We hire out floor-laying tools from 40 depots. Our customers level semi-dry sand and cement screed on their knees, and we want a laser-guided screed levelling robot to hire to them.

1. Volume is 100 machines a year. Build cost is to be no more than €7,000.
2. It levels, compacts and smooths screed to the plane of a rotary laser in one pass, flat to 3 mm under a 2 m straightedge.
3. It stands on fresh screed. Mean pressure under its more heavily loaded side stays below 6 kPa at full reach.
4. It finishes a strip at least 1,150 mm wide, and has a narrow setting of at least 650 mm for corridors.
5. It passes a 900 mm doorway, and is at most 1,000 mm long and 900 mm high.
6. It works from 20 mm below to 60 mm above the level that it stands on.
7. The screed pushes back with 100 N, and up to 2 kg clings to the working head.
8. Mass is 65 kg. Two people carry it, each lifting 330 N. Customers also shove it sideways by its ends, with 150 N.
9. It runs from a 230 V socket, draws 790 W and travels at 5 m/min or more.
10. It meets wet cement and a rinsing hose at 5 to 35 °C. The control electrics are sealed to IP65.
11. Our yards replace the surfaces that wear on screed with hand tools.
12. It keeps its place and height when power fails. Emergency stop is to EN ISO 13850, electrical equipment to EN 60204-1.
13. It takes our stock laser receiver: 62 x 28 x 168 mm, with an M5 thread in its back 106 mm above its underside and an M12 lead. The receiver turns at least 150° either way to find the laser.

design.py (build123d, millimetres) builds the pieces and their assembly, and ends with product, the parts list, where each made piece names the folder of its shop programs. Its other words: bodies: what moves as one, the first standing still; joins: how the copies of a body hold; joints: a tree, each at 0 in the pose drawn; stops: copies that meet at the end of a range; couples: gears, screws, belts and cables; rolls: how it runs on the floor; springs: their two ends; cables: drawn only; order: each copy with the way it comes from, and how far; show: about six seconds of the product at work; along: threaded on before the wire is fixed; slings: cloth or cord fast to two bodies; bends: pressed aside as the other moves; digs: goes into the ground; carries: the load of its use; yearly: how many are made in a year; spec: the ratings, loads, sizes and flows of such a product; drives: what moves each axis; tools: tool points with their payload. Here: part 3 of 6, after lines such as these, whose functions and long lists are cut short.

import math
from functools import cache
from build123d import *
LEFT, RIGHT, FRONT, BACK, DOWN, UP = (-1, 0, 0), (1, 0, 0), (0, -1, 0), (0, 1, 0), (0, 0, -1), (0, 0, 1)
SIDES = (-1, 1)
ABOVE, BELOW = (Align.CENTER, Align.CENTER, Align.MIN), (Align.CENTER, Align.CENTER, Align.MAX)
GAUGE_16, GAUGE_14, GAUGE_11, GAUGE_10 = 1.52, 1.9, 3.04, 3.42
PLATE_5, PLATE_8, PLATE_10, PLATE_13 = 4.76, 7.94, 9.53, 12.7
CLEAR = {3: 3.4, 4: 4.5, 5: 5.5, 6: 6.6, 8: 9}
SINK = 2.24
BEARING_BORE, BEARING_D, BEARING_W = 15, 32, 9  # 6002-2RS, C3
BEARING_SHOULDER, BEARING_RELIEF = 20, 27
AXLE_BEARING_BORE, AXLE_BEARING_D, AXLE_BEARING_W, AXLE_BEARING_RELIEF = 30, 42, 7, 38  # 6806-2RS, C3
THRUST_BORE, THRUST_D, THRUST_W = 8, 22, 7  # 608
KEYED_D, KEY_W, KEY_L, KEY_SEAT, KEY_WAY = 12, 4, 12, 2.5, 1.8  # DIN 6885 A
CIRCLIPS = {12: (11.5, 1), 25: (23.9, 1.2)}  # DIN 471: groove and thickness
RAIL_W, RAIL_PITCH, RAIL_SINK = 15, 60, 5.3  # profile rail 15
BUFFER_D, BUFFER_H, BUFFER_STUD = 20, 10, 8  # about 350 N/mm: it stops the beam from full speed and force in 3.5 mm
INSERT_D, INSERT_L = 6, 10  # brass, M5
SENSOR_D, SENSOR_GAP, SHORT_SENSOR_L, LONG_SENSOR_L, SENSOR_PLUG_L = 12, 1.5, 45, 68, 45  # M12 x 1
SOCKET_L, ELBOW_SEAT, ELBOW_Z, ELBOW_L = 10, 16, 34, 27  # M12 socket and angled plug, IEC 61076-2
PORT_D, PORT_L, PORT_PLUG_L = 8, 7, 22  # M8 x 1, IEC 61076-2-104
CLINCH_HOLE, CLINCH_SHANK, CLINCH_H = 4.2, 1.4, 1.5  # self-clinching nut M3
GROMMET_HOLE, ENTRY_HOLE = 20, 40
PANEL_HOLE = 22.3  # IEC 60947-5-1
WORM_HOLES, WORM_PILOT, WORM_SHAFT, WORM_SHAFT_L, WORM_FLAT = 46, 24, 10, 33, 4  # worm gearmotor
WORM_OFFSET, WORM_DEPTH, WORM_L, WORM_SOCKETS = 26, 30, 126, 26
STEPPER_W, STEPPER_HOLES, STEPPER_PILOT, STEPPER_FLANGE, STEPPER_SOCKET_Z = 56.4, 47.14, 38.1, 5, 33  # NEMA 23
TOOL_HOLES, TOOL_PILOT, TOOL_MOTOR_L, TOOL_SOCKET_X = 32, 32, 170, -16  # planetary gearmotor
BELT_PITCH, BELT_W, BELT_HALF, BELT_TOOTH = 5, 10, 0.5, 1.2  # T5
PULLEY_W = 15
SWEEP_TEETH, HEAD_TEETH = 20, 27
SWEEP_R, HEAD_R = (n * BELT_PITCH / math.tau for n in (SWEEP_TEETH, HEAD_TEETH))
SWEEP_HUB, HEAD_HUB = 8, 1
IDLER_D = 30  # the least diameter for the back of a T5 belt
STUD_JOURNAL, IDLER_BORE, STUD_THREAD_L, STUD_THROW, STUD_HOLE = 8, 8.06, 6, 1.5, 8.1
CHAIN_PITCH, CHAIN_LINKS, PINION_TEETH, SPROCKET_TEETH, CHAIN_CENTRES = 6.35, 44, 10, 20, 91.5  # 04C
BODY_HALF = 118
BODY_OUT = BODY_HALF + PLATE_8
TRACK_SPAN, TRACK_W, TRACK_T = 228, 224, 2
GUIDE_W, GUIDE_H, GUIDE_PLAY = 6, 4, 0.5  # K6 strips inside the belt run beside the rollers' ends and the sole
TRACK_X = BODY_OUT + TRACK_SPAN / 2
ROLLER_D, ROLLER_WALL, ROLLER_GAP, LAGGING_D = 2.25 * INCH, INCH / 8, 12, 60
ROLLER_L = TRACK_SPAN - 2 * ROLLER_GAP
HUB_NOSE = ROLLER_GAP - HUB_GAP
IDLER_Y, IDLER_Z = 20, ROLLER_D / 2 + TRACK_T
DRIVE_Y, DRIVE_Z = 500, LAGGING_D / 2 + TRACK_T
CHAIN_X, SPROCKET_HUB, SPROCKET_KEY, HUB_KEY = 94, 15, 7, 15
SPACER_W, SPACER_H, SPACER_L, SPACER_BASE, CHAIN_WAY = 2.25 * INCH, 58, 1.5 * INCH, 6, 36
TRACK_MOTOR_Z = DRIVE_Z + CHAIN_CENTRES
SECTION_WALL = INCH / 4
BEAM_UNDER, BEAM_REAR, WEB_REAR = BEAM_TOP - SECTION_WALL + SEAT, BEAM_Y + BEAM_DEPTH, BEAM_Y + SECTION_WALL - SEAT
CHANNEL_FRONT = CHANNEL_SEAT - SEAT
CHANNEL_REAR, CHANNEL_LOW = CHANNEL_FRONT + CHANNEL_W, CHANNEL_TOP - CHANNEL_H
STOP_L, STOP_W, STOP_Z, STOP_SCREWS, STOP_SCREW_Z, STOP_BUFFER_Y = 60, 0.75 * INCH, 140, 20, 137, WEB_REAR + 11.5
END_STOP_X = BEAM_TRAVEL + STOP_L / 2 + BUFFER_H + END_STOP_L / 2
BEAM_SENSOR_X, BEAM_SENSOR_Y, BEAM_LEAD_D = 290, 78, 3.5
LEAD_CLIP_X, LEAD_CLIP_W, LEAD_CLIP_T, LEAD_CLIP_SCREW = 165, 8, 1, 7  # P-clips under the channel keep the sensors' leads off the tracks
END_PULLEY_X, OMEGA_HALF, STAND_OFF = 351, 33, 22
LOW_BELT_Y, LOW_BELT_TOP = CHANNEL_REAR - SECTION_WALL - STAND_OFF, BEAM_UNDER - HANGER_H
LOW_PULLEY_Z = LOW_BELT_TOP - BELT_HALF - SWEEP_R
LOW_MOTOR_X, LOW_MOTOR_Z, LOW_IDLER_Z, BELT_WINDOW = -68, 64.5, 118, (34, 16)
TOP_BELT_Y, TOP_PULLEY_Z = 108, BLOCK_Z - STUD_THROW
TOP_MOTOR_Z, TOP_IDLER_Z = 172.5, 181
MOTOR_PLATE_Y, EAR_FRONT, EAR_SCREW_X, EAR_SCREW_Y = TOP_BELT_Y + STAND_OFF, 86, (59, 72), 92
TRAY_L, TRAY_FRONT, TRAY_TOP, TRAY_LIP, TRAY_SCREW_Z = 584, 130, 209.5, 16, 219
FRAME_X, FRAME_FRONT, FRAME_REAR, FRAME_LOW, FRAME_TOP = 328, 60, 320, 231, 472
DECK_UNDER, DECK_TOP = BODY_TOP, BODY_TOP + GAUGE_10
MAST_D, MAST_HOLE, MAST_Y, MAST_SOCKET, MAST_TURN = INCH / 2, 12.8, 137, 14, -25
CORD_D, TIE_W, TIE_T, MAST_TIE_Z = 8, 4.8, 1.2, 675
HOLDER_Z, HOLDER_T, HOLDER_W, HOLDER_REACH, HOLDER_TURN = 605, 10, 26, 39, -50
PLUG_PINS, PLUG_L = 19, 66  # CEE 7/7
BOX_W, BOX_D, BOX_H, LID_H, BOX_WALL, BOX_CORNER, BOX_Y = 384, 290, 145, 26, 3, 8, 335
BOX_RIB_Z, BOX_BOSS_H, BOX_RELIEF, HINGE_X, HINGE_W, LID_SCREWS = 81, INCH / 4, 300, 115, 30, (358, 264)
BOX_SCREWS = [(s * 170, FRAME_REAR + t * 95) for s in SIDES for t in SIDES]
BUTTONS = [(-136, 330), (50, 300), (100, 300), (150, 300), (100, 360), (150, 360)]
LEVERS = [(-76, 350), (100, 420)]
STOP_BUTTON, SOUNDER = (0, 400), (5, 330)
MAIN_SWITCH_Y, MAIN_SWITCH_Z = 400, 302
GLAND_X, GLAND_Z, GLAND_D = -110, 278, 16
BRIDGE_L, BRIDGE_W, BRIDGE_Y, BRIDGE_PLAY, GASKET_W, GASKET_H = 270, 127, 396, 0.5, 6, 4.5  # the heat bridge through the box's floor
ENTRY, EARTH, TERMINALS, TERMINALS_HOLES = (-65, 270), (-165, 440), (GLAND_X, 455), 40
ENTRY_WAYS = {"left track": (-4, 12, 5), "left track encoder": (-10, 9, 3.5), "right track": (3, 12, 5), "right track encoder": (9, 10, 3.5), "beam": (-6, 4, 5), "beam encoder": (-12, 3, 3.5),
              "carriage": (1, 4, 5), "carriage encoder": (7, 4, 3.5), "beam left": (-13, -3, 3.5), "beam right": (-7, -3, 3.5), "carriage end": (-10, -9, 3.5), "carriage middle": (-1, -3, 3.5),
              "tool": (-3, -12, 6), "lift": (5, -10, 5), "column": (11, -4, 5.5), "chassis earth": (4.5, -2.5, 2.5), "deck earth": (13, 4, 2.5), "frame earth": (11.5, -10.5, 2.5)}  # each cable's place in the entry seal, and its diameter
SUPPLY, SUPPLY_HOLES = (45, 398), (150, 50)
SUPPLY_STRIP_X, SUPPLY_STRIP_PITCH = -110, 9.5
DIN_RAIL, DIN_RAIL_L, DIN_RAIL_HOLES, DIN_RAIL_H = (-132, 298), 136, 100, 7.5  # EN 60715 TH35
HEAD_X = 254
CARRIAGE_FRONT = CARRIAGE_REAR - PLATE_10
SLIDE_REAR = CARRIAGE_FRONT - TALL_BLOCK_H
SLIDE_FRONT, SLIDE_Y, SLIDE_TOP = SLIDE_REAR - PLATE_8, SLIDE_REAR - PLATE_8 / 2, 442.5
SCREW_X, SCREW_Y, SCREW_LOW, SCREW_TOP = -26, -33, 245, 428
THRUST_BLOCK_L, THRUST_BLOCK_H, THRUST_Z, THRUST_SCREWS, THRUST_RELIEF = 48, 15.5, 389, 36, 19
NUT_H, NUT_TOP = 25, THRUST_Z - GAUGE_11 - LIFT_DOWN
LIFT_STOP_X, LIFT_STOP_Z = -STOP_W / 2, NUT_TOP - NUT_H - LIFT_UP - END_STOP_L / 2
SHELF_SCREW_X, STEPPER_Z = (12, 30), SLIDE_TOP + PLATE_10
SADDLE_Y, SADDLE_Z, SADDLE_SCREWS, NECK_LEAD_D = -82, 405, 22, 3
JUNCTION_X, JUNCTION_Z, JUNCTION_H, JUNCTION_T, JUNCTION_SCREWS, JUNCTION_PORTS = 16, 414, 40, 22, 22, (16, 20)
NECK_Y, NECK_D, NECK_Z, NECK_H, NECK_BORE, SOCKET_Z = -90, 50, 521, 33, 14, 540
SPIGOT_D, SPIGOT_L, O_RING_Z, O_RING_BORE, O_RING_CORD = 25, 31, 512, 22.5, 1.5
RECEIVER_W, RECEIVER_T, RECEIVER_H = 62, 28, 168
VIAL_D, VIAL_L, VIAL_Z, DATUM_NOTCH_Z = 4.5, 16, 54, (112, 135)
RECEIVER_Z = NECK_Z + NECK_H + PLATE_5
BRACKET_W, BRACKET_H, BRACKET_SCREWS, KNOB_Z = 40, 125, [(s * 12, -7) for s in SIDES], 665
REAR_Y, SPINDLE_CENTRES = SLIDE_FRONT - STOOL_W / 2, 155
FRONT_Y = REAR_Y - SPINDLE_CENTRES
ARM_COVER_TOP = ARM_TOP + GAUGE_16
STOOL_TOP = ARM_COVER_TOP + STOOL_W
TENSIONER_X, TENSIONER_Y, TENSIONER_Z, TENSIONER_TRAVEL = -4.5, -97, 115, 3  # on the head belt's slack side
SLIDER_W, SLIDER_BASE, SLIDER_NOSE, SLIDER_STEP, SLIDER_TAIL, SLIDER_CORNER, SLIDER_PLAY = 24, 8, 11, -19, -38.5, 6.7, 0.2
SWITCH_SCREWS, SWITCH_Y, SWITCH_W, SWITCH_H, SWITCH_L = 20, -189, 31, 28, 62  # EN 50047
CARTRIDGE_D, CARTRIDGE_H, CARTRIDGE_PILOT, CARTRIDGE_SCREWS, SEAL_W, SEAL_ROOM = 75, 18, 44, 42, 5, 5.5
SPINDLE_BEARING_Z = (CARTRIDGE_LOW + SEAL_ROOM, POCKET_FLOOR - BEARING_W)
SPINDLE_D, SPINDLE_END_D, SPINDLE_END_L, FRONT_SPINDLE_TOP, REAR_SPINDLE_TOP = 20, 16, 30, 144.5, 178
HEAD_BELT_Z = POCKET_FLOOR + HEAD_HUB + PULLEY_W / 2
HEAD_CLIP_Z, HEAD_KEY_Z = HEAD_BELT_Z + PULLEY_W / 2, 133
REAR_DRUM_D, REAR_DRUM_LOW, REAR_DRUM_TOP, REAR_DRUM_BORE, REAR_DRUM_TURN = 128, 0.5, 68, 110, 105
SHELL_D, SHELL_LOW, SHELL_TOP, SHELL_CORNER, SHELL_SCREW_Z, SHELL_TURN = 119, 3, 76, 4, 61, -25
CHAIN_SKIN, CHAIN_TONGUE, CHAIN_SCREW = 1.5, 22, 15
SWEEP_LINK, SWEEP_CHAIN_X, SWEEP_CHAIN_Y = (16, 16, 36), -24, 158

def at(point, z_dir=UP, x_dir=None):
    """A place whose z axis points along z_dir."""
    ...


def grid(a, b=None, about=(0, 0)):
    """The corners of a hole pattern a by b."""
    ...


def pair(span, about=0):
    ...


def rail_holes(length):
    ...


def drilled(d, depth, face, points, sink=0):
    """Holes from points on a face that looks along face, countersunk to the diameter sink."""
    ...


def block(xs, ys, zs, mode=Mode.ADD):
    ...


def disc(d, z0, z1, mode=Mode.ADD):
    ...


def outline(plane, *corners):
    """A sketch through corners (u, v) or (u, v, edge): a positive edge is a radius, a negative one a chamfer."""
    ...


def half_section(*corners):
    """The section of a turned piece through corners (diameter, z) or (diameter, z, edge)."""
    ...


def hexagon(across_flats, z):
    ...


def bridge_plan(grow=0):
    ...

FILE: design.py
# ---------------------------------------------------------------- bought: fasteners, bearings, guides

@cache
def make_screw(standard, d, length):
    """The origin is the middle of the face that bears on the work (of the top, on countersunk and set screws)."""
    with BuildPart() as screw:
        tip = [(0, -length), (d, -length, -0.12 * d)]
        if standard == "ISO4762":
            head, top, key = {3: 5.5, 4: 7, 5: 8.5, 6: 10, 8: 13}[d], d, {3: 2.5, 4: 3, 5: 4, 6: 5, 8: 6}[d]
            revolve(half_section(*tip, (d, 0), (head, 0), (head, top, -0.1 * d), (0, top)), Axis.Z)
        elif standard == "ISO7380":
            head, top, key = {3: 5.7, 4: 7.6, 5: 9.5, 6: 10.5, 8: 14}[d], 0.55 * d, {3: 2, 4: 2.5, 5: 3, 6: 4, 8: 5}[d]
            revolve(half_section(*tip, (d, 0), (head, 0), (head, top, 0.85 * top), (0, top)), Axis.Z)
        elif standard == "ISO10642":
            top, key = 0, {3: 2, 4: 2.5, 5: 3, 6: 4}[d]
            revolve(half_section(*tip, (d, (1 - SINK) * d / 2), (SINK * d, 0), (0, 0)), Axis.Z)
        else:
            top, key = 0, d / 2
            revolve(half_section(*tip, (d, 0), (0, 0)), Axis.Z)
        if standard == "ISO4017":
            extrude(hexagon(1.6 * d, 0), 0.7 * d)
        else:
            extrude(hexagon(key, top), -0.42 * d, mode=Mode.SUBTRACT)
    return screw.part


def make_nut(d, across_flats, height):
    with BuildPart() as nut:
        extrude(hexagon(across_flats, 0), height)
        revolve(half_section((d, 0), (1.2 * across_flats, 0, -0.1 * across_flats), (1.2 * across_flats, height, -0.1 * across_flats), (d, height)), Axis.Z, mode=Mode.INTERSECT)
    return nut.part


def make_stop_nut(d, across_flats, height):
    """ISO 7040, with its nylon ring."""
    with BuildPart() as nut:
        add(make_nut(d, across_flats, height))
        revolve(half_section((d, height - 1), (0.94 * across_flats, height - 1), (0.94 * across_flats, height + 0.3 * d, 0.11 * d), (d, height + 0.3 * d)), Axis.Z)
    return nut.part


def make_clinch_nut():
    """z = 0 lies on the sheet, into which the serrated shank is pressed."""
    shank = CLINCH_HOLE + 0.05
    with BuildPart() as nut:
        revolve(half_section((3, -CLINCH_SHANK), (shank, -CLINCH_SHANK, -0.3), (shank, 0), (6.35, 0), (6.35, CLINCH_H, -0.3), (3, CLINCH_H)), Axis.Z)
    return nut.part


def make_insert():
    """Knurled brass, set hot and flush, so that the cartridge bears on it."""
    with BuildPart() as insert:
        disc(INSERT_D, -INSERT_L, 0)
        drilled(5, INSERT_L, UP, [(0, 0, 0)])
    return insert.part


def make_pin(d, length, bore=0):
    with BuildPart() as pin:
        revolve(half_section((bore, 0), (d, 0, -0.4), (d, length, -0.4), (bore, length)), Axis.Z)
        if bore:
            block((0, d), pair(0.8), (0, length), Mode.SUBTRACT)
    return pin.part


def make_key():
    with BuildPart() as key:
        with BuildSketch():
            SlotOverall(KEY_L, KEY_W)
        extrude(amount=KEY_W)
    return key.part


def make_circlip(shaft):
    groove, t = CIRCLIPS[shaft]
    with BuildPart() as clip:
        with BuildSketch():
            with Locations((-0.4, 0)):
                Circle(groove / 2 + 0.8 + shaft / 14)
            with Locations(*[(groove / 2 + 1.4, y) for y in pair(5)]):
                Circle(1.9)
                Circle(0.85, mode=Mode.SUBTRACT)
            Circle(groove / 2, mode=Mode.SUBTRACT)
            Rectangle(shaft, 1.4, align=(Align.MIN, Align.CENTER), mode=Mode.SUBTRACT)
        extrude(amount=t)
    return clip.part


def make_standoff(length):
    with BuildPart() as standoff:
        extrude(hexagon(5.5, 0), length)
        disc(3, -6, 0)
        disc(3, length - 6, length, Mode.SUBTRACT)
    return standoff.part


def make_inner_ring(bore, outside, width):
    with BuildPart() as ring:
        race = bore + 0.32 * (outside - bore)
        revolve(half_section((bore, 0, -0.3), (race, 0), (race, width), (bore, width, -0.3)), Axis.Z)
    return ring.part


def make_outer_ring(bore, outside, width):
    """With the balls and both seals."""
    with BuildPart() as ring:
        race, lip = bore + 0.32 * (outside - bore) + 0.1, outside - 0.3 * (outside - bore)
        revolve(half_section((race, 0.3), (lip, 0.3), (lip, 0), (outside, 0, -0.3), (outside, width, -0.3), (lip, width), (lip, width - 0.3), (race, width - 0.3)), Axis.Z)
    return ring.part


def make_shaft_seal():
    with BuildPart() as seal:
        revolve(half_section((SPINDLE_D + 1, 0), (BEARING_D, 0), (BEARING_D, SEAL_W, -0.5), (BEARING_D - 3, SEAL_W), (BEARING_D - 3, 1.5), (SPINDLE_D + 4, 1.5),
                             (SPINDLE_D + 4, SEAL_W - 1), (SPINDLE_D + 1, SEAL_W - 1), (SPINDLE_D, SEAL_W - 2), (SPINDLE_D + 1.5, 1.5)), Axis.Z)
    return seal.part


def make_o_ring():
    with BuildPart() as ring:
        Torus((O_RING_BORE + O_RING_CORD) / 2, O_RING_CORD / 2)
    return ring.part


def rail_section(play):
    w, n = RAIL_W / 2 + play, 5.5 + play
    half = [(w, -play), (w, 6.8), (n, 8.7), (n, 10.2), (w, 12), (w, RAIL_W + play, -0.7)]
    return outline(Plane.YZ, *half, *[(-c[0], *c[1:]) for c in half[::-1]])


def make_rail(length):
    with BuildPart() as rail:
        extrude(rail_section(0), length / 2, both=True)
        drilled(7.5, RAIL_SINK, UP, [(x, 0, RAIL_W) for x in rail_holes(length)])
        drilled(CLEAR[4], RAIL_W, UP, [(x, 0, RAIL_W) for x in rail_holes(length)])
    return rail.part


def make_guide_block(length, width, height, thread, depth, holes):
    """The origin is on the rail's underside."""
    with BuildPart() as guide:
        block(pair(length), pair(31), (4.3, height - 1))  # end caps and seals
        block(pair(length - 18), pair(min(width, 34)), (4.3, height))
        block(pair(length - 18), pair(width), (height - 8.9, height))
        extrude(rail_section(0.05), length, both=True, mode=Mode.SUBTRACT)
        drilled(thread, depth, UP, [(x, y, height) for x, y in holes])
    return guide.part


def make_buffer():
    with BuildPart() as buffer:
        revolve(half_section((0, -BUFFER_STUD), (6, -BUFFER_STUD, -0.5), (6, 0), (BUFFER_D, 0), (BUFFER_D, BUFFER_H, 1), (0, BUFFER_H)), Axis.Z)
    return buffer.part


def make_grommet(hole, bore, panel, flange):
    with BuildPart() as grommet:
        revolve(half_section((bore, 3), (hole, 3), (flange, 1.2), (flange, 0), (hole, 0), (hole, -panel), (hole + 3, -panel), (hole, -panel - 2), (bore, -panel - 2)), Axis.Z)
    return grommet.part


def make_membrane_grommet():
    with BuildPart() as grommet:
        add(make_grommet(GROMMET_HOLE, 7.5, GAUGE_16, 30))
        with Locations((0, 0, 3)):
            for radius in (5.5, 8.5):
                Torus(radius, 0.7)
    return grommet.part


def make_bridge_gasket():
    """A foam strip at its free height; the electronics plate squeezes it by a quarter against the box's floor."""
    with BuildPart() as gasket:
        extrude(bridge_plan(BRIDGE_PLAY + GASKET_W), GASKET_H)
        extrude(bridge_plan(BRIDGE_PLAY), BOX_BOSS_H, mode=Mode.SUBTRACT)
    return gasket.part


def make_entry_seal():
    with BuildPart() as seal:
        add(make_grommet(ENTRY_HOLE, 0, BOX_WALL + GAUGE_10, ENTRY_HOLE + 6))
        for x, y, d in ENTRY_WAYS.values():
            with Locations((x, y)):
                Hole(d / 2)
    return seal.part


def make_toothed_washer():
    with BuildPart() as washer:
        with BuildSketch():
            Circle(4)
            Circle(2.15, mode=Mode.SUBTRACT)
            with PolarLocations(4, 10):
                Rectangle(2, 0.8, mode=Mode.SUBTRACT)
        extrude(amount=0.5)
    return washer.part


# ---------------------------------------------------------------- bought: belts, chains and their wheels

def belt_runs(wheels):
    """A loop goes clockwise round wheels (x, y, pitch radius); a negative radius bends it backward.
    For each wheel: the angles of the belt's outward normal where it arrives and leaves, and the straight that follows."""
    leaves, straights = [], []
    for (x, y, r), (u, v, s) in zip(wheels, wheels[1:] + wheels[:1]):
        span = math.hypot(u - x, v - y)
        leaves.append(math.atan2(v - y, u - x) + math.acos((r - s) / span))
        straights.append(math.sqrt(span ** 2 - (r - s) ** 2))
    runs = []
    for k, (x, y, r) in enumerate(wheels):
        way = math.copysign(1, r)
        runs.append((x, y, r, leaves[k] + way * (way * (leaves[k - 1] - leaves[k]) % math.tau), leaves[k], straights[k]))
    return runs


def belt_point(runs, s, out):
    """The point s along the pitch line from where the belt meets the first wheel, and out toward its back."""
    for x, y, r, arrive, leave, straight in runs * 2:
        wrap = r * (arrive - leave)
        if s <= wrap + straight:
            a, past = arrive - min(s, wrap) / r, max(s - wrap, 0)
            return x + (r + out) * math.cos(a) + past * math.sin(a), y + (r + out) * math.sin(a) - past * math.cos(a)
        s -= wrap + straight


def belt_face(wheels, out):
    arcs = [[(x + (r + out) * math.cos(a), y + (r + out) * math.sin(a)) for a in (arrive, (arrive + leave) / 2, leave)] for x, y, r, arrive, leave, _ in belt_runs(wheels)]
    with BuildSketch() as sketch:
        with BuildLine():
            for arc, following in zip(arcs, arcs[1:] + arcs[:1]):
                ThreePointArc(*arc)
                Line(arc[2], following[0])
        make_face()
    return sketch.sketch


def belt_teeth(wheels, gap_x):
    """Where the teeth lie along the loop, with a gap at gap_x on the upper run, and the angle of a tooth on each wheel."""
    runs = belt_runs(wheels)
    lengths = [r * (arrive - leave) + straight for _, _, r, arrive, leave, straight in runs]
    count = round(sum(lengths) / BELT_PITCH)
    pitch = sum(lengths) / count
    first = (lengths[0] - runs[0][5] + gap_x - wheels[0][0] + pitch / 2) % pitch + pitch
    return [first + k * pitch for k in range(count)], [math.degrees(run[3] - (first - sum(lengths[:k])) % pitch / run[2]) for k, run in enumerate(runs)]


def omega(end_z, motor_x, motor_z, idler_z):
    back = -IDLER_D / 2 - BELT_HALF
    return [(-END_PULLEY_X, end_z, SWEEP_R), (END_PULLEY_X, end_z, SWEEP_R), (motor_x + OMEGA_HALF, idler_z, back), (motor_x, motor_z, SWEEP_R), (motor_x - OMEGA_HALF, idler_z, back)]


LOW_WHEELS = omega(LOW_PULLEY_Z, LOW_MOTOR_X, LOW_MOTOR_Z, LOW_IDLER_Z)
TOP_WHEELS = omega(TOP_PULLEY_Z, 0, TOP_MOTOR_Z, TOP_IDLER_Z)
HEAD_WHEELS = [(0, 0, HEAD_R), (SPINDLE_CENTRES, 0, HEAD_R), (-TENSIONER_Y, TENSIONER_X, -IDLER_D / 2 - BELT_HALF)]  # without the idler 15 mm are slack, enough to pass a flange


def make_timing_belt(wheels, gap_x):
    runs, tip = belt_runs(wheels), -BELT_HALF - BELT_TOOTH
    with BuildPart() as belt:
        extrude(belt_face(wheels, BELT_HALF), BELT_W / 2, both=True)
        teeth = [belt_point(runs, s + u, out) for s in belt_teeth(wheels, gap_x)[0] for u, out in ((-1.32, -BELT_HALF), (-0.89, tip), (0.89, tip), (1.32, -BELT_HALF))]
        extrude(Face(Wire.make_polygon([(x, y, -BELT_W) for x, y in teeth])), 2 * BELT_W, dir=UP, mode=Mode.SUBTRACT)
    return belt.part


def make_track_belt():
    wheels = [(IDLER_Y, IDLER_Z, ROLLER_D / 2), (DRIVE_Y, DRIVE_Z, LAGGING_D / 2)]
    with BuildPart() as belt:
        extrude(belt_face(wheels, TRACK_T), TRACK_W / 2, both=True)
        extrude(belt_face(wheels, -GUIDE_H), TRACK_W / 2, both=True, mode=Mode.SUBTRACT)
        extrude(belt_face(wheels, 0), ROLLER_L / 2 + GUIDE_PLAY, both=True, mode=Mode.SUBTRACT)
        for s in SIDES:  # what stands between is a guide strip; its flanks are square
            extrude(Pos(0, 0, s * (ROLLER_L / 2 + GUIDE_PLAY + GUIDE_W)) * belt_face(wheels, 0), ROLLER_GAP, dir=(0, 0, s), mode=Mode.SUBTRACT)
    return belt.part


def make_cord_tie(bar_d):
    """Drawn tight round a bar on the z axis and the mains cord, which lies on its +x side."""
    bundle = [(0, 0, bar_d / 2), ((bar_d + CORD_D) / 2, 0, CORD_D / 2)]
    with BuildPart() as tie:
        extrude(belt_face(bundle, TIE_T), TIE_W / 2, both=True)
        block((-bar_d / 2 - 5, -bar_d / 2 - 0.3), pair(6), pair(TIE_W + 3))
        extrude(belt_face(bundle, 0), TIE_W, both=True, mode=Mode.SUBTRACT)
    return tie.part


def make_lagging():
    with BuildPart() as sleeve:
        Cylinder(LAGGING_D / 2, ROLLER_L)
        Cylinder(ROLLER_D / 2, ROLLER_L, mode=Mode.SUBTRACT)
    return sleeve.part


def make_pulley(teeth, bore, hub_d=0, hub_l=0, first_groove=0):
    """A flanged T5 pulley, with the belt's middle at z = 0 and the hub below."""
    r = teeth * BELT_PITCH / math.tau - BELT_HALF
    with BuildPart() as pulley:
        with BuildSketch():
            Circle(r)
            with PolarLocations(r, teeth, first_groove):
                Polygon((-1.9, -0.9), (0.2, -1.8), (0.2, 1.8), (-1.9, 0.9), align=None, mode=Mode.SUBTRACT)
        extrude(amount=PULLEY_W / 2, both=True)
        for s in SIDES:
            disc(2 * r + 5, s * PULLEY_W / 2, s * (PULLEY_W / 2 - 1.5))
        if hub_l:
            disc(hub_d, -PULLEY_W / 2 - hub_l, -PULLEY_W / 2)
        Hole(bore / 2)
    return pulley.part


def make_sweep_pulley():
    with BuildPart() as pulley:
        add(make_pulley(SWEEP_TEETH, WORM_SHAFT, 23, SWEEP_HUB))
        block((WORM_FLAT, WORM_SHAFT / 2 + 0.5), pair(7), (-PULLEY_W / 2 - SWEEP_HUB, PULLEY_W / 2))  # D bore
        drilled(4, 12, RIGHT, [(12, 0, -(PULLEY_W + SWEEP_HUB) / 2)])
    return pulley.part


def make_head_pulley():
    with BuildPart() as pulley:
        add(make_pulley(HEAD_TEETH, KEYED_D, BEARING_SHOULDER, HEAD_HUB))
        block((0, KEYED_D / 2 + KEY_WAY), pair(KEY_W), pair(2 * PULLEY_W), Mode.SUBTRACT)
    return pulley.part


def make_back_idler():
    with BuildPart() as idler:
        revolve(half_section((IDLER_BORE, -PULLEY_W / 2), (IDLER_D, -PULLEY_W / 2, -0.5), (IDLER_D, PULLEY_W / 2, -0.5), (IDLER_BORE, PULLEY_W / 2)), Axis.Z)
    return idler.part


def make_idler_stud(stand_off, m=6, length=STUD_THREAD_L, across_flats=14, throw=0):
    """The journal lies on the z axis; the thread lies throw beside it, toward +y."""
    (low, high), collar = pair(PULLEY_W + 0.2, stand_off), STUD_JOURNAL + 3
    with BuildPart() as stud:
        revolve(half_section((0, 0), (collar, 0), (collar, low), (STUD_JOURNAL, low), (STUD_JOURNAL, high), (collar, high), (collar, high + 2.5, -0.4), (0, high + 2.5)), Axis.Z)
        extrude(Pos(0, throw) * hexagon(across_flats, 0), low - 0.5)
        with Locations((0, throw)):
            disc(m, -length, 0)
        chamfer(stud.edges().sort_by(Axis.Z)[0], 0.5)
    return stud.part


def make_eccentric_stud(stand_off, wall):
    """Turned by its hexagon to tension the belt, and locked by a nut behind the wall."""
    return make_idler_stud(stand_off, 8, wall + STUD_THREAD_L, 19, STUD_THROW)


def sprocket_radius(teeth):
    return CHAIN_PITCH / 2 / math.sin(math.pi / teeth)


def chain_pins():
    """The roller chain's pins, clockwise from the top of the pinion at the origin; the sprocket is at x = CHAIN_CENTRES."""
    r1, r2 = sprocket_radius(PINION_TEETH), sprocket_radius(SPROCKET_TEETH)
    a = math.asin((r1 - r2) / CHAIN_CENTRES)
    run, wrap, far = CHAIN_CENTRES * math.cos(a) / CHAIN_PITCH, SPROCKET_TEETH * (0.5 - a / math.pi), Vector(CHAIN_CENTRES, 0)
    pins = []
    for s in range(CHAIN_LINKS):
        if s < run:
            pins.append(Vector(s * CHAIN_PITCH, r1).rotate(Axis.Z, -math.degrees(a)))
        elif s < run + wrap:
            pins.append(far + Vector(0, r2).rotate(Axis.Z, -math.degrees(a) - (s - run) * 360 / SPROCKET_TEETH))
        elif s < 2 * run + wrap:
            pins.append(far - Vector((s - run - wrap) * CHAIN_PITCH, r2).rotate(Axis.Z, math.degrees(a)))
        else:
            pins.append(Vector(0, -r1).rotate(Axis.Z, math.degrees(a) - (s - 2 * run - wrap) * 360 / PINION_TEETH))
    return pins


def make_roller_chain():
    pins = chain_pins()
    with BuildPart() as chain:
        with BuildSketch(Plane.XY.offset(1.55)):
            with Locations(*pins):
                Circle(2.9)
            with Locations(*[Location((p + q) / 2, (0, 0, math.degrees(math.atan2((q - p).Y, (q - p).X)))) for p, q in zip(pins, pins[1:] + pins[:1])]):
                Rectangle(4, 4.2)
        extrude(amount=1.7)
        mirror(about=Plane.XY)
        with Locations(*pins):
            Cylinder(1.65, 7.9)
    return chain.part


def make_sprocket(teeth, bore, hub_d, keyed):
    """The teeth lie about z = 0 with a gap at +x, the hub above them."""
    r = sprocket_radius(teeth)
    with BuildPart() as sprocket:
        with BuildSketch():
            Circle(r + 1.3)
            with PolarLocations(r, teeth):
                Circle(1.72, mode=Mode.SUBTRACT)
                Polygon((-0.7, -1.5), (2, -3.3), (2, 3.3), (-0.7, 1.5), align=None, mode=Mode.SUBTRACT)
        extrude(amount=1.4, both=True)
        disc(min(hub_d, 2 * r - 6.6), 0, SPROCKET_HUB)
        disc(hub_d, 4.5, SPROCKET_HUB)
        Hole(bore / 2)
        if keyed:
            block((0, bore / 2 + KEY_WAY), pair(KEY_W), pair(2 * SPROCKET_HUB), Mode.SUBTRACT)
        else:
            block((WORM_FLAT, bore / 2 + 0.5), pair(7), (-1.4, SPROCKET_HUB))  # D bore
        drilled(4, hub_d / 2, RIGHT, [(hub_d / 2, 0, SPROCKET_HUB - SPROCKET_KEY)])
    return sprocket.part


def make_drag_chain(link, headings, tongues):
    """An open cable chain from its first pivot, bent in the xy plane. tongues: the side on which each end bracket lies."""
    pitch, height, width = link
    pivots, links = [Vector()], []
    for heading in headings:
        step = Vector(pitch, 0).rotate(Axis.Z, heading)
        links.append(Location(pivots[-1] + step / 2, (0, 0, heading)))
        pivots.append(pivots[-1] + step)

    def band(*corners):
        edges = [[(place * Pos(u * pitch, s * v)).position for place in links for u, v in corners] for s in SIDES]
        return Face(Wire.make_polygon(edges[0] + edges[1][::-1]))

    half, inside = height / 2, height / 2 - CHAIN_SKIN
    ends = [(Location(pivot, (0, 0, heading)) * Pos(0, side * (half + inside) / 2), way) for pivot, heading, way, side in zip((pivots[0], pivots[-1]), (headings[0], headings[-1]), SIDES, tongues)]
    with BuildPart() as chain:
        extrude(band((-0.44, 0.4 * half), (-0.38, half), (0.38, half), (0.44, 0.4 * half)), width / 2, both=True)
        extrude(band((-0.27, half + 1), (-0.27, inside), (0.27, inside), (0.27, half + 1)), width / 2 - CHAIN_SKIN, both=True, mode=Mode.SUBTRACT)
        with Locations(*[place * Pos(way * pitch / 2, 0) for place, way in zip((links[0], links[-1]), SIDES)]):
            Box(0.46 * pitch, height, width - 2 * CHAIN_SKIN, mode=Mode.SUBTRACT)
        with Locations(*[end * Pos(way * (CHAIN_TONGUE - pitch / 2) / 2, 0) for end, way in ends]):
            Box(CHAIN_TONGUE + pitch / 2, CHAIN_SKIN, width - 2 * CHAIN_SKIN)
        with Locations(*[end * Pos(way * CHAIN_SCREW, 0, z) for end, way in ends for z in pair(width / 2)]):
            Cylinder(CLEAR[3] / 2, CHAIN_SKIN, rotation=(90, 0, 0), mode=Mode.SUBTRACT)
        with Locations(*links):  # holes through the links' sides, midway between the pivots
            Cylinder(height / 6, width, mode=Mode.SUBTRACT)
    return chain.part

# ---------------------------------------------------------------- bought: motors and lift screw

def make_worm_motor():
    """The mounting face is z = 0, with the output along z and the motor along x."""
    with BuildPart() as motor:
        with BuildSketch():
            RectangleRounded(60, 60, 7)
        extrude(amount=-54)
        disc(WORM_PILOT, 0, 2.5)
        disc(44, -57, -54)
        with Locations(at((0, -WORM_OFFSET, -WORM_DEPTH), RIGHT)):
            disc(34, -30, 32)  # worm
            disc(58, 32, WORM_L - 14)
            disc(44, WORM_L - 14, WORM_L)  # encoder
            with Locations(*[(u, 0) for u in pair(WORM_SOCKETS)]):  # sockets for motor and encoder
                disc(SENSOR_D, WORM_L, WORM_L + SOCKET_L)
        drilled(WORM_SHAFT + 0.06, 32.5, UP, [(0, 0, 2.5)])
        disc(40.4, -WORM_DEPTH - 6.1, -WORM_DEPTH + 6.1, Mode.SUBTRACT)
        drilled(5, 12, UP, [(x, y, 0) for x, y in grid(WORM_HOLES)])
    return motor.part


def make_worm_output():
    with BuildPart() as shaft:
        revolve(half_section((0, -WORM_DEPTH - 6), (40, -WORM_DEPTH - 6), (40, -WORM_DEPTH + 6), (WORM_SHAFT, -WORM_DEPTH + 6), (WORM_SHAFT, WORM_SHAFT_L, -0.5), (0, WORM_SHAFT_L)), Axis.Z)
        block((WORM_FLAT, WORM_SHAFT), pair(WORM_SHAFT), (6, WORM_SHAFT_L), Mode.SUBTRACT)
    return shaft.part


def make_stepper():
    with BuildPart() as motor:
        Box(STEPPER_W, STEPPER_W, 56, align=BELOW)
        chamfer(motor.edges().filter_by(Axis.Z), 3)
        with Locations(*[(x, y, -STEPPER_FLANGE) for x, y in grid(STEPPER_W)]):
            Box(19, 19, 56, align=BELOW, mode=Mode.SUBTRACT)
        disc(STEPPER_PILOT, 0, 1.6)
        with Locations(at((STEPPER_W / 2, 0, -STEPPER_SOCKET_Z), RIGHT)):
            disc(SENSOR_D, 0, SOCKET_L)
        disc(8.06, -20, 1.6, Mode.SUBTRACT)
        disc(30.4, -44.1, -11.9, Mode.SUBTRACT)
        drilled(5.1, STEPPER_FLANGE, UP, [(x, y, 0) for x, y in grid(STEPPER_HOLES)])
    return motor.part


def make_rotor(shaft_d, length, flat):
    """An output shaft with its flat, and the rotor or planet carrier behind it."""
    with BuildPart() as rotor:
        revolve(half_section((0, -44), (30, -44), (30, -12), (shaft_d, -12), (shaft_d, length, -0.5), (0, length)), Axis.Z)
        block((flat, shaft_d), pair(shaft_d), (length - 15, length), Mode.SUBTRACT)
    return rotor.part


def make_tool_motor():
    with BuildPart() as motor:
        revolve(half_section((0, 3), (TOOL_PILOT, 3, -0.5), (TOOL_PILOT, 0), (60, 0, -1), (60, -55), (62.5, -55), (62.5, -TOOL_MOTOR_L, 3), (0, -TOOL_MOTOR_L)), Axis.Z)
        with Locations(at((TOOL_SOCKET_X, 0, -TOOL_MOTOR_L), DOWN)):
            disc(SENSOR_D, 0, SOCKET_L)
        disc(KEYED_D + 0.06, -20, 3, Mode.SUBTRACT)
        disc(30.4, -44.1, -11.9, Mode.SUBTRACT)
        drilled(5, 11, UP, [(x, y, 0) for x, y in grid(TOOL_HOLES)])
    return motor.part


def make_coupling(d, length, low_bore, high_bore):
    """A flexible coupling about z = 0, with a set screw in each hub."""
    with BuildPart() as coupling:
        revolve(half_section((low_bore, -length / 2, -0.3), (d, -length / 2, -0.5), (d, -2), (d - 2, -2), (d - 2, 2), (d, 2), (d, length / 2, -0.5), (high_bore, length / 2, -0.3),
                             (high_bore, 1), (4, 1), (4, -1), (low_bore, -1)), Axis.Z)
        drilled(4, d / 2, RIGHT, [(d / 2, 0, z) for z in pair(length - 11)])
    return coupling.part


def make_lift_screw():
    """Tr12 x 3, with its end machined for two bearings, a nut and the coupling. z = 0 is the shoulder."""
    top = SCREW_TOP - THRUST_Z
    with BuildPart() as screw:
        revolve(half_section((0, SCREW_LOW - THRUST_Z), (12, SCREW_LOW - THRUST_Z, -1.5), (12, 0), (THRUST_BORE, 0), (THRUST_BORE, 24, -0.6), (6, 24), (6, top, -0.4), (0, top)), Axis.Z)
        block((2.5, 6), pair(6), (top - 11, top), Mode.SUBTRACT)
    return screw.part


def make_lift_nut():
    back = CARRIAGE_FRONT - SCREW_Y
    with BuildPart() as nut:
        block(pair(THRUST_BLOCK_L), (-11.5, back), pair(NUT_H))
        Hole(6.05)
        drilled(5, 13, BACK, [(x, back, 0) for x in pair(THRUST_SCREWS)])
    return nut.part


# ---------------------------------------------------------------- bought: sensors, enclosure and switchgear

def make_sensor(length):
    """An M12 inductive switch with its sensing face at z = 0."""
    with BuildPart() as sensor:
        revolve(half_section((0, 0), (SENSOR_D, 0, -0.6), (SENSOR_D, length, -0.6), (0, length)), Axis.Z)
    return sensor.part


def make_sensor_plug():
    with BuildPart() as plug:
        revolve(half_section((SENSOR_D, -8), (15, -8), (15, 5), (12, 6), (13, 28), (7, SENSOR_PLUG_L), (0, SENSOR_PLUG_L), (0, 0), (SENSOR_D, 0)), Axis.Z)
    return plug.part


def make_port_plug():
    with BuildPart() as plug:
        revolve(half_section((PORT_D, -6), (10, -6), (10, 3), (9, 4), (9.5, 14), (7, PORT_PLUG_L), (0, PORT_PLUG_L), (0, 0), (PORT_D, 0)), Axis.Z)
    return plug.part


def make_head_switch():
    """The origin lies between its two screws; the whisker points to -y."""
    with BuildPart() as switch:
        block(pair(SWITCH_W), (-5, SWITCH_L - 5), (0, SWITCH_H))
        fillet(switch.edges().filter_by(Axis.Y), 1.5)
        block(pair(SWITCH_W - 5), (8, SWITCH_L - 7), (SWITCH_H, SWITCH_H + 2))  # terminal lid
        with Locations((0, 14, 0)):
            disc(6, SWITCH_H, SWITCH_H + 4)
        drilled(4.3, SWITCH_H, DOWN, [(x, 0, 0) for x in pair(SWITCH_SCREWS)])
    return switch.part


def make_whisker():
    with BuildPart() as whisker:
        revolve(half_section((0, 0), (18, 0), (17, 6), (11, 8), (10, 18), (6.5, 20), (6.5, 45), (2, 48), (2, 58), (0, 58)), Axis.Z)
    return whisker.part


def make_gland(thread_l):
    with BuildPart() as gland:
        revolve(half_section((0, -thread_l), (GLAND_D, -thread_l), (GLAND_D, 6), (19, 6), (19, 22, 4), (0, 22)), Axis.Z)
        extrude(hexagon(19, 0), 3.5)
        extrude(hexagon(19.2, 7), 7)
        Hole(CORD_D / 2)
    return gland.part


def lens_plan():
    with BuildSketch(Plane.XZ.offset(RECEIVER_T / 2)) as sketch:
        with Locations((0, 14)):
            SlotOverall(27, 8)
    return sketch.sketch


def vial_places():
    """The two spirit levels, sunk in the receiver's top and left front edges."""
    y = (VIAL_D - RECEIVER_T) / 2 + 1
    return [at((0, y, RECEIVER_H - VIAL_D / 2 - 1), RIGHT), at(((VIAL_D - RECEIVER_W) / 2 + 1, y, VIAL_Z))]


def make_receiver():
    front = -RECEIVER_T / 2
    with BuildPart() as receiver:
        Box(RECEIVER_W, RECEIVER_T, RECEIVER_H, align=ABOVE)
        fillet(receiver.edges(), 5.2)
        extrude(outline(Plane.YZ, (front + 1, 6), (front + 1, 86), (front - 3, 76), (front - 3, 8)), RECEIVER_W / 2 - 6, both=True)  # battery bulge
        with BuildSketch(Plane.XZ.offset(-front)):  # its arched brow
            with BuildLine():
                ThreePointArc((-25, 86), (0, 97), (25, 86))
                Polyline((25, 86), (25, 78), (-25, 78), (-25, 86))
            make_face()
        extrude(amount=0.8)
        block(pair(49), (front, front + 1), (101, 162), Mode.SUBTRACT)
        for z in (84, 88, 92):  # sounder
            block(pair(11), (front - 1, front + 1), pair(1.2, z), Mode.SUBTRACT)
        with Locations(*[at((s * RECEIVER_W / 2, 0, z), BACK) for s in SIDES for z in DATUM_NOTCH_Z]):
            Cylinder(1.2, RECEIVER_T, mode=Mode.SUBTRACT)
        with Locations(*vial_places()):
            Box(VIAL_D + 2, VIAL_D + 2, VIAL_L, mode=Mode.SUBTRACT)
        extrude(lens_plan(), 3, mode=Mode.SUBTRACT)
        drilled(5, 9, BACK, [(0, -front, KNOB_Z - RECEIVER_Z)])
    return receiver.part


def make_receiver_lens():
    with BuildPart() as lens:
        extrude(lens_plan(), 2)
    return lens.part


def make_receiver_vial():
    with BuildPart() as vial:
        Cylinder(VIAL_D / 2, VIAL_L)
    return vial.part


def make_receiver_panel():
    front = -RECEIVER_T / 2
    with BuildPart() as panel:
        block(pair(49), (front, front + 1), (101, 162))
        block((-2, 13), (front, front + 1), (118, 157), Mode.SUBTRACT)
        block((-21, -5), (front, front + 0.4), (118, 157), Mode.SUBTRACT)  # display
    return panel.part


def make_receiver_window():
    with BuildPart() as window:
        block((-2, 13), (-RECEIVER_T / 2 + 0.3, -RECEIVER_T / 2 + 1), (118, 157))
    return window.part


def make_round_key(d, height):
    with BuildPart() as key:
        revolve(half_section((0, 0), (d, 0), (d, height, min(height / 2, 1.5)), (0, height)), Axis.Z)
    return key.part


def make_knob():
    with BuildPart() as knob:
        revolve(half_section((0, -12), (5, -12, -0.5), (5, 0), (12, 0), (12, 7), (25, 8), (25, 16, 2), (0, 16)), Axis.Z)
        with PolarLocations(14.5, 7):
            Cylinder(4, 40, mode=Mode.SUBTRACT)
    return knob.part


def make_socket():
    """An M12 panel socket."""
    with BuildPart() as socket:
        disc(SENSOR_D, -10, ELBOW_SEAT)
        extrude(hexagon(16, 0), 4)
    return socket.part


def make_angled_plug():
    """Goes on the socket along z; its lead leaves along y."""
    with BuildPart() as plug:
        revolve(half_section((SENSOR_D, 7), (15, 7), (15, 20), (11, 21), (11, 25), (14, 25), (14, 42, 2), (0, 42), (0, ELBOW_SEAT), (SENSOR_D, ELBOW_SEAT)), Axis.Z)
        with Locations(at((0, 0, ELBOW_Z), BACK)):
            Cone(6.5, 4.5, ELBOW_L, align=ABOVE)
    return plug.part


def box_plan(z, grow=0):
    with BuildSketch(Plane.XY.offset(z)) as sketch:
        RectangleRounded(BOX_W + 2 * grow, BOX_D + 2 * grow, BOX_CORNER + grow)
    return sketch.sketch


def make_box_base():
    bosses = [(x, y - BOX_Y, 0) for x, y in BOX_SCREWS]
    with BuildPart() as base:
        extrude(box_plan(0), BOX_H)
        extrude(box_plan(BOX_RIB_Z, 4), 2.5, both=True)
        extrude(box_plan(BOX_WALL, -BOX_WALL), BOX_H, mode=Mode.SUBTRACT)
        with Locations(*[(x, y, BOX_H) for x, y in grid(LID_SCREWS[0] + 4, LID_SCREWS[1] + 4)]):
            Box(17, 17, 30, align=BELOW)
        with Locations(*bosses):
            Cylinder(8, BOX_BOSS_H, align=ABOVE)
        for s in SIDES:  # hinge lugs
            block(pair(HINGE_W, s * HINGE_X), (-BOX_D / 2, BOX_WALL - BOX_D / 2), (BOX_H, BOX_H + LID_H - 3))
        for s in SIDES:
            block(pair(BOX_RELIEF), pair(4, s * BOX_D / 2), (0, 2), Mode.SUBTRACT)
        extrude(Pos(0, BRIDGE_Y - BOX_Y) * bridge_plan(BRIDGE_PLAY), BOX_WALL, mode=Mode.SUBTRACT)
        drilled(4, 12, UP, [(x, y, BOX_H) for x, y in grid(*LID_SCREWS)])
        drilled(CLEAR[5], BOX_BOSS_H, DOWN, bosses)
        drilled(ENTRY_HOLE, BOX_WALL, DOWN, [(ENTRY[0], ENTRY[1] - BOX_Y, 0)])
        drilled(PANEL_HOLE, BOX_WALL, LEFT, [(-BOX_W / 2, MAIN_SWITCH_Y - BOX_Y, MAIN_SWITCH_Z - DECK_TOP)])
        drilled(GLAND_D, BOX_WALL, BACK, [(GLAND_X, BOX_D / 2, GLAND_Z - DECK_TOP)])
    return base.part


def make_box_lid():
    with BuildPart() as lid:
        extrude(box_plan(0), LID_H)
        fillet(lid.edges().group_by(Axis.Z)[-1], 2.5)
        extrude(box_plan(0, -2 * BOX_WALL), LID_H - BOX_WALL, mode=Mode.SUBTRACT)
        with Locations(*grid(*LID_SCREWS)):
            Cylinder(8, LID_H - 1, align=ABOVE)
        chamfer(lid.faces().sort_by(Axis.Z)[0].outer_wire().edges(), 1.2)
        for s in SIDES:
            block(pair(HINGE_W + 2, s * HINGE_X), (-BOX_D / 2, BOX_WALL + 0.5 - BOX_D / 2), (0, LID_H), Mode.SUBTRACT)
        drilled(9, 9, UP, [(x, y, LID_H) for x, y in grid(*LID_SCREWS)])
        drilled(CLEAR[4], LID_H, UP, [(x, y, LID_H) for x, y in grid(*LID_SCREWS)])
        drilled(PANEL_HOLE, BOX_WALL, UP, [(x, y - BOX_Y, LID_H) for x, y in [*BUTTONS, *LEVERS, STOP_BUTTON, SOUNDER]])
    return lid.part


def make_operator(*head):
    """A 22 mm panel device: its threaded barrel below z = 0, and above it a head through these corners."""
    with BuildPart() as operator:
        revolve(half_section((0, -14), (22, -14, -0.7), (22, 0), *head), Axis.Z)
    return operator.part


def make_contact_block(width):
    """The fixing ring with the contacts behind it; z = 0 lies on the panel's inside."""
    with BuildPart() as contacts:
        disc(29, -13, 0)
        block(pair(width), pair(38), (-44, -13))
        disc(22, -12, 0, Mode.SUBTRACT)
        drilled(5.5, 3, DOWN, [(x, y, -44) for x, y in grid(width / 2, 26)])
    return contacts.part


def make_button_boot():
    with BuildPart() as boot:
        revolve(half_section((30, 0), (34, 0), (34, 23, 4), (0, 23), (0, 21.5), (30, 21.5, 2)), Axis.Z)
    return boot.part


def make_mushroom():
    with BuildPart() as head:
        revolve(half_section((0, 0), (22, 0), (24, 5), (31, 7), (31, 20, 3), (0, 20)), Axis.Z)
    return head.part


def make_main_switch():
    with BuildPart() as switch:
        with BuildSketch():
            RectangleRounded(48, 48, 4)
        extrude(amount=8)
        disc(22, -14, 0)
    return switch.part


def make_main_knob():
    with BuildPart() as knob:
        block(pair(12), pair(40), (0, 24))
        fillet(knob.edges().filter_by(Axis.Z), 4)
        disc(34, 0, 9)
    return knob.part


def make_mains_plug():
    """CEE 7/7, standing pins down on its face at z = 0."""
    with BuildPart() as plug:
        revolve(half_section((0, 0), (36.5, 0, 1.5), (36.5, 34), (22, 34), (22, 46), (11, PLUG_L), (0, PLUG_L)), Axis.Z)
        with Locations(*[(0, y) for y in pair(PLUG_PINS)]):
            disc(4.8, -19, 0)
    return plug.part


def make_power_supply():
    with BuildPart() as supply:
        Box(237, 100, 41, align=ABOVE)
        block(pair(17, SUPPLY_STRIP_X), pair(96), (6, 41), Mode.SUBTRACT)
        drilled(4, 7, DOWN, [(x, y, 0) for x, y in grid(*SUPPLY_HOLES)])
    return supply.part


def make_supply_terminals():
    """The power supply's barrier strip: nine screws, side by side."""
    with BuildPart() as strip:
        block(pair(14, SUPPLY_STRIP_X), pair(9 * SUPPLY_STRIP_PITCH + 1.5), (6, 14))
        with Locations((SUPPLY_STRIP_X, 0, 14)):
            with GridLocations(1, SUPPLY_STRIP_PITCH, 1, 10):
                Box(14, 1.5, 10, align=ABOVE)
    return strip.part


def make_flanged_unit(width, height, holes):
    """A case on a foot with a screw hole at each end."""
    with BuildPart() as unit:
        Box(width, holes - 12, height, align=ABOVE)
        fillet(unit.edges().filter_by(Axis.Z), 2)
        Box(width, holes + 9, 2, align=ABOVE)
        drilled(CLEAR[4], 2, DOWN, [(0, y, 0) for y in pair(holes)])
    return unit.part


def make_din_rail():
    half = [(13.5, 0), (13.5, DIN_RAIL_H - 1), (17.5, DIN_RAIL_H - 1), (17.5, DIN_RAIL_H), (12.5, DIN_RAIL_H), (12.5, 1)]
    with BuildPart() as rail:
        extrude(outline(Plane.XZ, *half, *[(-x, z) for x, z in half[::-1]]), DIN_RAIL_L / 2, both=True)
        drilled(CLEAR[4], 1, DOWN, [(0, y, 0) for y in pair(DIN_RAIL_HOLES)])
    return rail.part


def make_din_module(width):
    """DIN 43880 case; z = 0 lies on the rail, and two hooks catch under its lips."""
    half = [(17.5, 0), (17.5, -1), (16.9, -1), (18, -4), (40, -4), (40, 42), (22.5, 42), (22.5, 62)]
    with BuildPart() as module:
        extrude(outline(Plane.XZ, *half, *[(-x, z) for x, z in half[::-1]]), width / 2, both=True)
        drilled(min(6, width / 3), 4, UP, [(x, y, 42) for x, y in grid(64, width / 2)])
    return module.part


def make_ring_terminal():
    with BuildPart() as terminal:
        disc(8.5, 0, 0.8)
        block((0, 9), pair(4), (0, 0.8))
        block((9, 18), pair(5), (0, 4))
        Hole(2.15)
    return terminal.part


def make_junction_box():
    with BuildPart() as junction:
        Box(34, JUNCTION_H, JUNCTION_T, align=ABOVE)
        fillet(junction.edges().filter_by(Axis.Z), 3)
        with Locations(*grid(*JUNCTION_PORTS)):
            disc(PORT_D, JUNCTION_T, JUNCTION_T + PORT_L)
        drilled(3, 6, DOWN, [(x, 0, 0) for x in pair(JUNCTION_SCREWS)])
    return junction.part


def make_lead_saddle():
    with BuildPart() as saddle:
        Box(SADDLE_SCREWS + 8, 10, 6, align=ABOVE)
        block(pair(NECK_LEAD_D), pair(10), (0, NECK_LEAD_D), Mode.SUBTRACT)
        drilled(3, 6, DOWN, [(x, 0, 0) for x in pair(SADDLE_SCREWS)])
    return saddle.part


def make_lead_clip():
    """A P-clip on the xy plane, round a lead along x."""
    outside = BEAM_LEAD_D / 2 + LEAD_CLIP_T
    with BuildPart() as clip:
        with BuildSketch(Plane.YZ):
            Rectangle(LEAD_CLIP_SCREW + LEAD_CLIP_W / 2, 2 * LEAD_CLIP_T, align=Align.MIN)
            with Locations((0, outside)):
                Circle(outside)
                Circle(BEAM_LEAD_D / 2, mode=Mode.SUBTRACT)
        extrude(amount=LEAD_CLIP_W / 2, both=True)
        drilled(CLEAR[3], 2 * LEAD_CLIP_T, DOWN, [(0, LEAD_CLIP_SCREW, 0)])
    return clip.part


# ---------------------------------------------------------------- places

def copies(piece, places):
    return [place * piece for place in places]


def turned_to(point):
    return Rot(0, 0, math.degrees(math.atan2(point.Y, point.X)))


def in_mesh(turn, tooth):
    """The turn of a head pulley, near the one wanted, at which a groove takes the belt's tooth."""
    step = 360 / HEAD_TEETH
    return tooth - 90 + round((turn + 90 - tooth) / step) * step


def worm_sockets(motor):
    """The ends of a worm motor's two sockets: the motor's, then the encoder's."""
    return [motor * at((WORM_L + SOCKET_L, y, -WORM_DEPTH), RIGHT, FRONT) for y in pair(WORM_SOCKETS, -WORM_OFFSET)]


HEAD = Pos(HEAD_X, 0, 0)
TRACK_MOTOR_X = BODY_HALF - SPACER_L
TRACK_MOTORS = [at((s * TRACK_MOTOR_X, DRIVE_Y, TRACK_MOTOR_Z), (s, 0, 0), FRONT) for s in SIDES]
SWEEP_MOTORS = [at((LOW_MOTOR_X, CHANNEL_REAR + GAUGE_11, LOW_MOTOR_Z), FRONT), at((0, MOTOR_PLATE_Y + PLATE_5, TOP_MOTOR_Z), FRONT)]
CHAINS = [at((s * CHAIN_X, DRIVE_Y, TRACK_MOTOR_Z), (s, 0, 0), DOWN) for s in SIDES]
PINIONS = [chain * turned_to(chain_pins()[0]) for chain in CHAINS]
SPROCKETS = [chain * Pos(CHAIN_CENTRES, 0, 0) * turned_to(chain_pins()[15] - Vector(CHAIN_CENTRES, 0)) for chain in CHAINS]
DRIVE_SHAFTS = [sprocket * at((0, 0, BODY_OUT + ROLLER_GAP - CHAIN_X), DOWN) for sprocket in SPROCKETS]
ROLLERS = [at((s * TRACK_X, y, z), (s, 0, 0)) for y, z in ((IDLER_Y, IDLER_Z), (DRIVE_Y, DRIVE_Z)) for s in SIDES]
HUBS = [roller * Pos(0, 0, ROLLER_L / 2 + HUB_NOSE) for roller in ROLLERS]
AXLE_HUBS = [roller * at((0, 0, -ROLLER_L / 2), DOWN) for roller in ROLLERS[:2]]
AXLE_BEARINGS = [hub * Pos(0, 0, -AXLE_BEARING_W) for hub in AXLE_HUBS]
HOUSINGS = [at((s * BODY_HALF, DRIVE_Y, DRIVE_Z), (s, 0, 0)) for s in SIDES]
LOW_BELT, TOP_BELT = at((0, LOW_BELT_Y, 0), FRONT), at((0, TOP_BELT_Y, 0), FRONT)
LOW, TOP = ([belt * Pos(x, z) * Rot(0, 0, tooth) for (x, z, _), tooth in zip(wheels, belt_teeth(wheels, clamp)[1])] for belt, wheels, clamp in ((LOW_BELT, LOW_WHEELS, 0), (TOP_BELT, TOP_WHEELS, HEAD_X)))
LOW_STUDS = [at((s * END_PULLEY_X, CHANNEL_REAR - SECTION_WALL, LOW_PULLEY_Z), FRONT) for s in SIDES]
TOP_STUDS = [at((s * END_PULLEY_X, BEAM_REAR, TOP_PULLEY_Z), BACK, LEFT) for s in SIDES]
END_STOPS = [at((s * END_STOP_X, CHANNEL_FRONT, STOP_Z), FRONT) for s in SIDES] + [HEAD * at((LIFT_STOP_X, SLIDE_REAR, LIFT_STOP_Z), BACK, UP)]
REAR_SPINDLE, FRONT_SPINDLE = (HEAD * Pos(0, y, 0) * Rot(0, 0, in_mesh(turn, tooth)) for y, turn, tooth in zip((REAR_Y, FRONT_Y), (REAR_DRUM_TURN, SHELL_TURN - 45), belt_teeth(HEAD_WHEELS, 0)[1]))
SPINDLES = [REAR_SPINDLE, FRONT_SPINDLE]
TOOL_SHAFT = REAR_SPINDLE * Rot(0, 0, -90)
TENSIONER = HEAD * Pos(TENSIONER_X, REAR_Y + TENSIONER_Y, 0)
TENSIONER_SPRING = TENSIONER * at((SLIDER_TAIL - TENSIONER_TRAVEL, 0, HEAD_BELT_Z), RIGHT)
BEARINGS = [seat * Pos(0, 0, -BEARING_W) for seat in HUBS + HOUSINGS] + [spindle * Pos(0, 0, z) for spindle in SPINDLES for z in SPINDLE_BEARING_Z]
KEY_SEATS = [(shaft, BEARING_BORE, -HUB_KEY) for shaft in DRIVE_SHAFTS] + [(shaft, KEYED_D, ROLLER_GAP + PLATE_8 + BEARING_W + SPROCKET_KEY) for shaft in DRIVE_SHAFTS] + [(spindle, KEYED_D, HEAD_KEY_Z) for spindle in SPINDLES]
LIFT_AXIS = HEAD * Pos(SCREW_X, SCREW_Y, 0)
LIFT_SHAFT = LIFT_AXIS * Rot(0, 0, 180)
THRUST_BEARINGS = [LIFT_AXIS * Pos(0, 0, THRUST_Z + k * THRUST_W) for k in range(2)]
MOTOR_PLUGS, ENCODER_PLUGS = zip(*[worm_sockets(motor) for motor in (*TRACK_MOTORS, SWEEP_MOTORS[1])])
TOOL_PLUG = HEAD * Pos(TOOL_SOCKET_X, REAR_Y, STOOL_TOP + TOOL_MOTOR_L + SOCKET_L)
BEAM_PLUGS = [socket * Pos(0, 0, -ELBOW_SEAT) for socket in worm_sockets(SWEEP_MOTORS[0])]
LIFT_PLUG = LIFT_AXIS * at((STEPPER_W / 2 + SOCKET_L - ELBOW_SEAT, 0, STEPPER_Z + STEPPER_SOCKET_Z), RIGHT, UP)
JUNCTION = HEAD * at((JUNCTION_X, SLIDE_FRONT, JUNCTION_Z), FRONT)
PORTS = [JUNCTION * Pos(x, y, JUNCTION_T + PORT_L) for x, y in grid(*JUNCTION_PORTS)]
NECK_AXIS = HEAD * Pos(0, NECK_Y, 0)
RECEIVER = NECK_AXIS * Pos(0, 0, RECEIVER_Z)
SOCKET = NECK_AXIS * at((NECK_D / 2, 0, SOCKET_Z), RIGHT)
HEAD_SWITCH = HEAD * Pos(0, REAR_Y + SWITCH_Y, ARM_COVER_TOP)
MAST_CLAMPS = [Pos(FRAME_X, MAST_Y, FRAME_TOP) * Rot(0, turn, 0) for turn in (0, 180)]
MAST = Pos(FRAME_X, MAST_Y, 0) * Rot(0, 0, MAST_TURN)
HOLDER = MAST * Pos(0, 0, HOLDER_Z) * Rot(0, 0, HOLDER_TURN)
MAST_TIE = MAST * at((0, 0, MAST_TIE_Z), DOWN, LEFT)
FRAME_TIES = [at((FRAME_X, 245, FRAME_TOP), BACK, UP), at((FRAME_X, FRAME_REAR, 350), DOWN, BACK), at((255, FRAME_REAR, FRAME_LOW), LEFT, BACK)]
LEAD_CLIPS = [at((s * LEAD_CLIP_X, BEAM_SENSOR_Y, CHANNEL_LOW), DOWN) for s in SIDES]
SWEEP_CHAIN = at((SWEEP_CHAIN_X, SWEEP_CHAIN_Y, TRAY_TOP + SWEEP_LINK[1] / 2), FRONT)
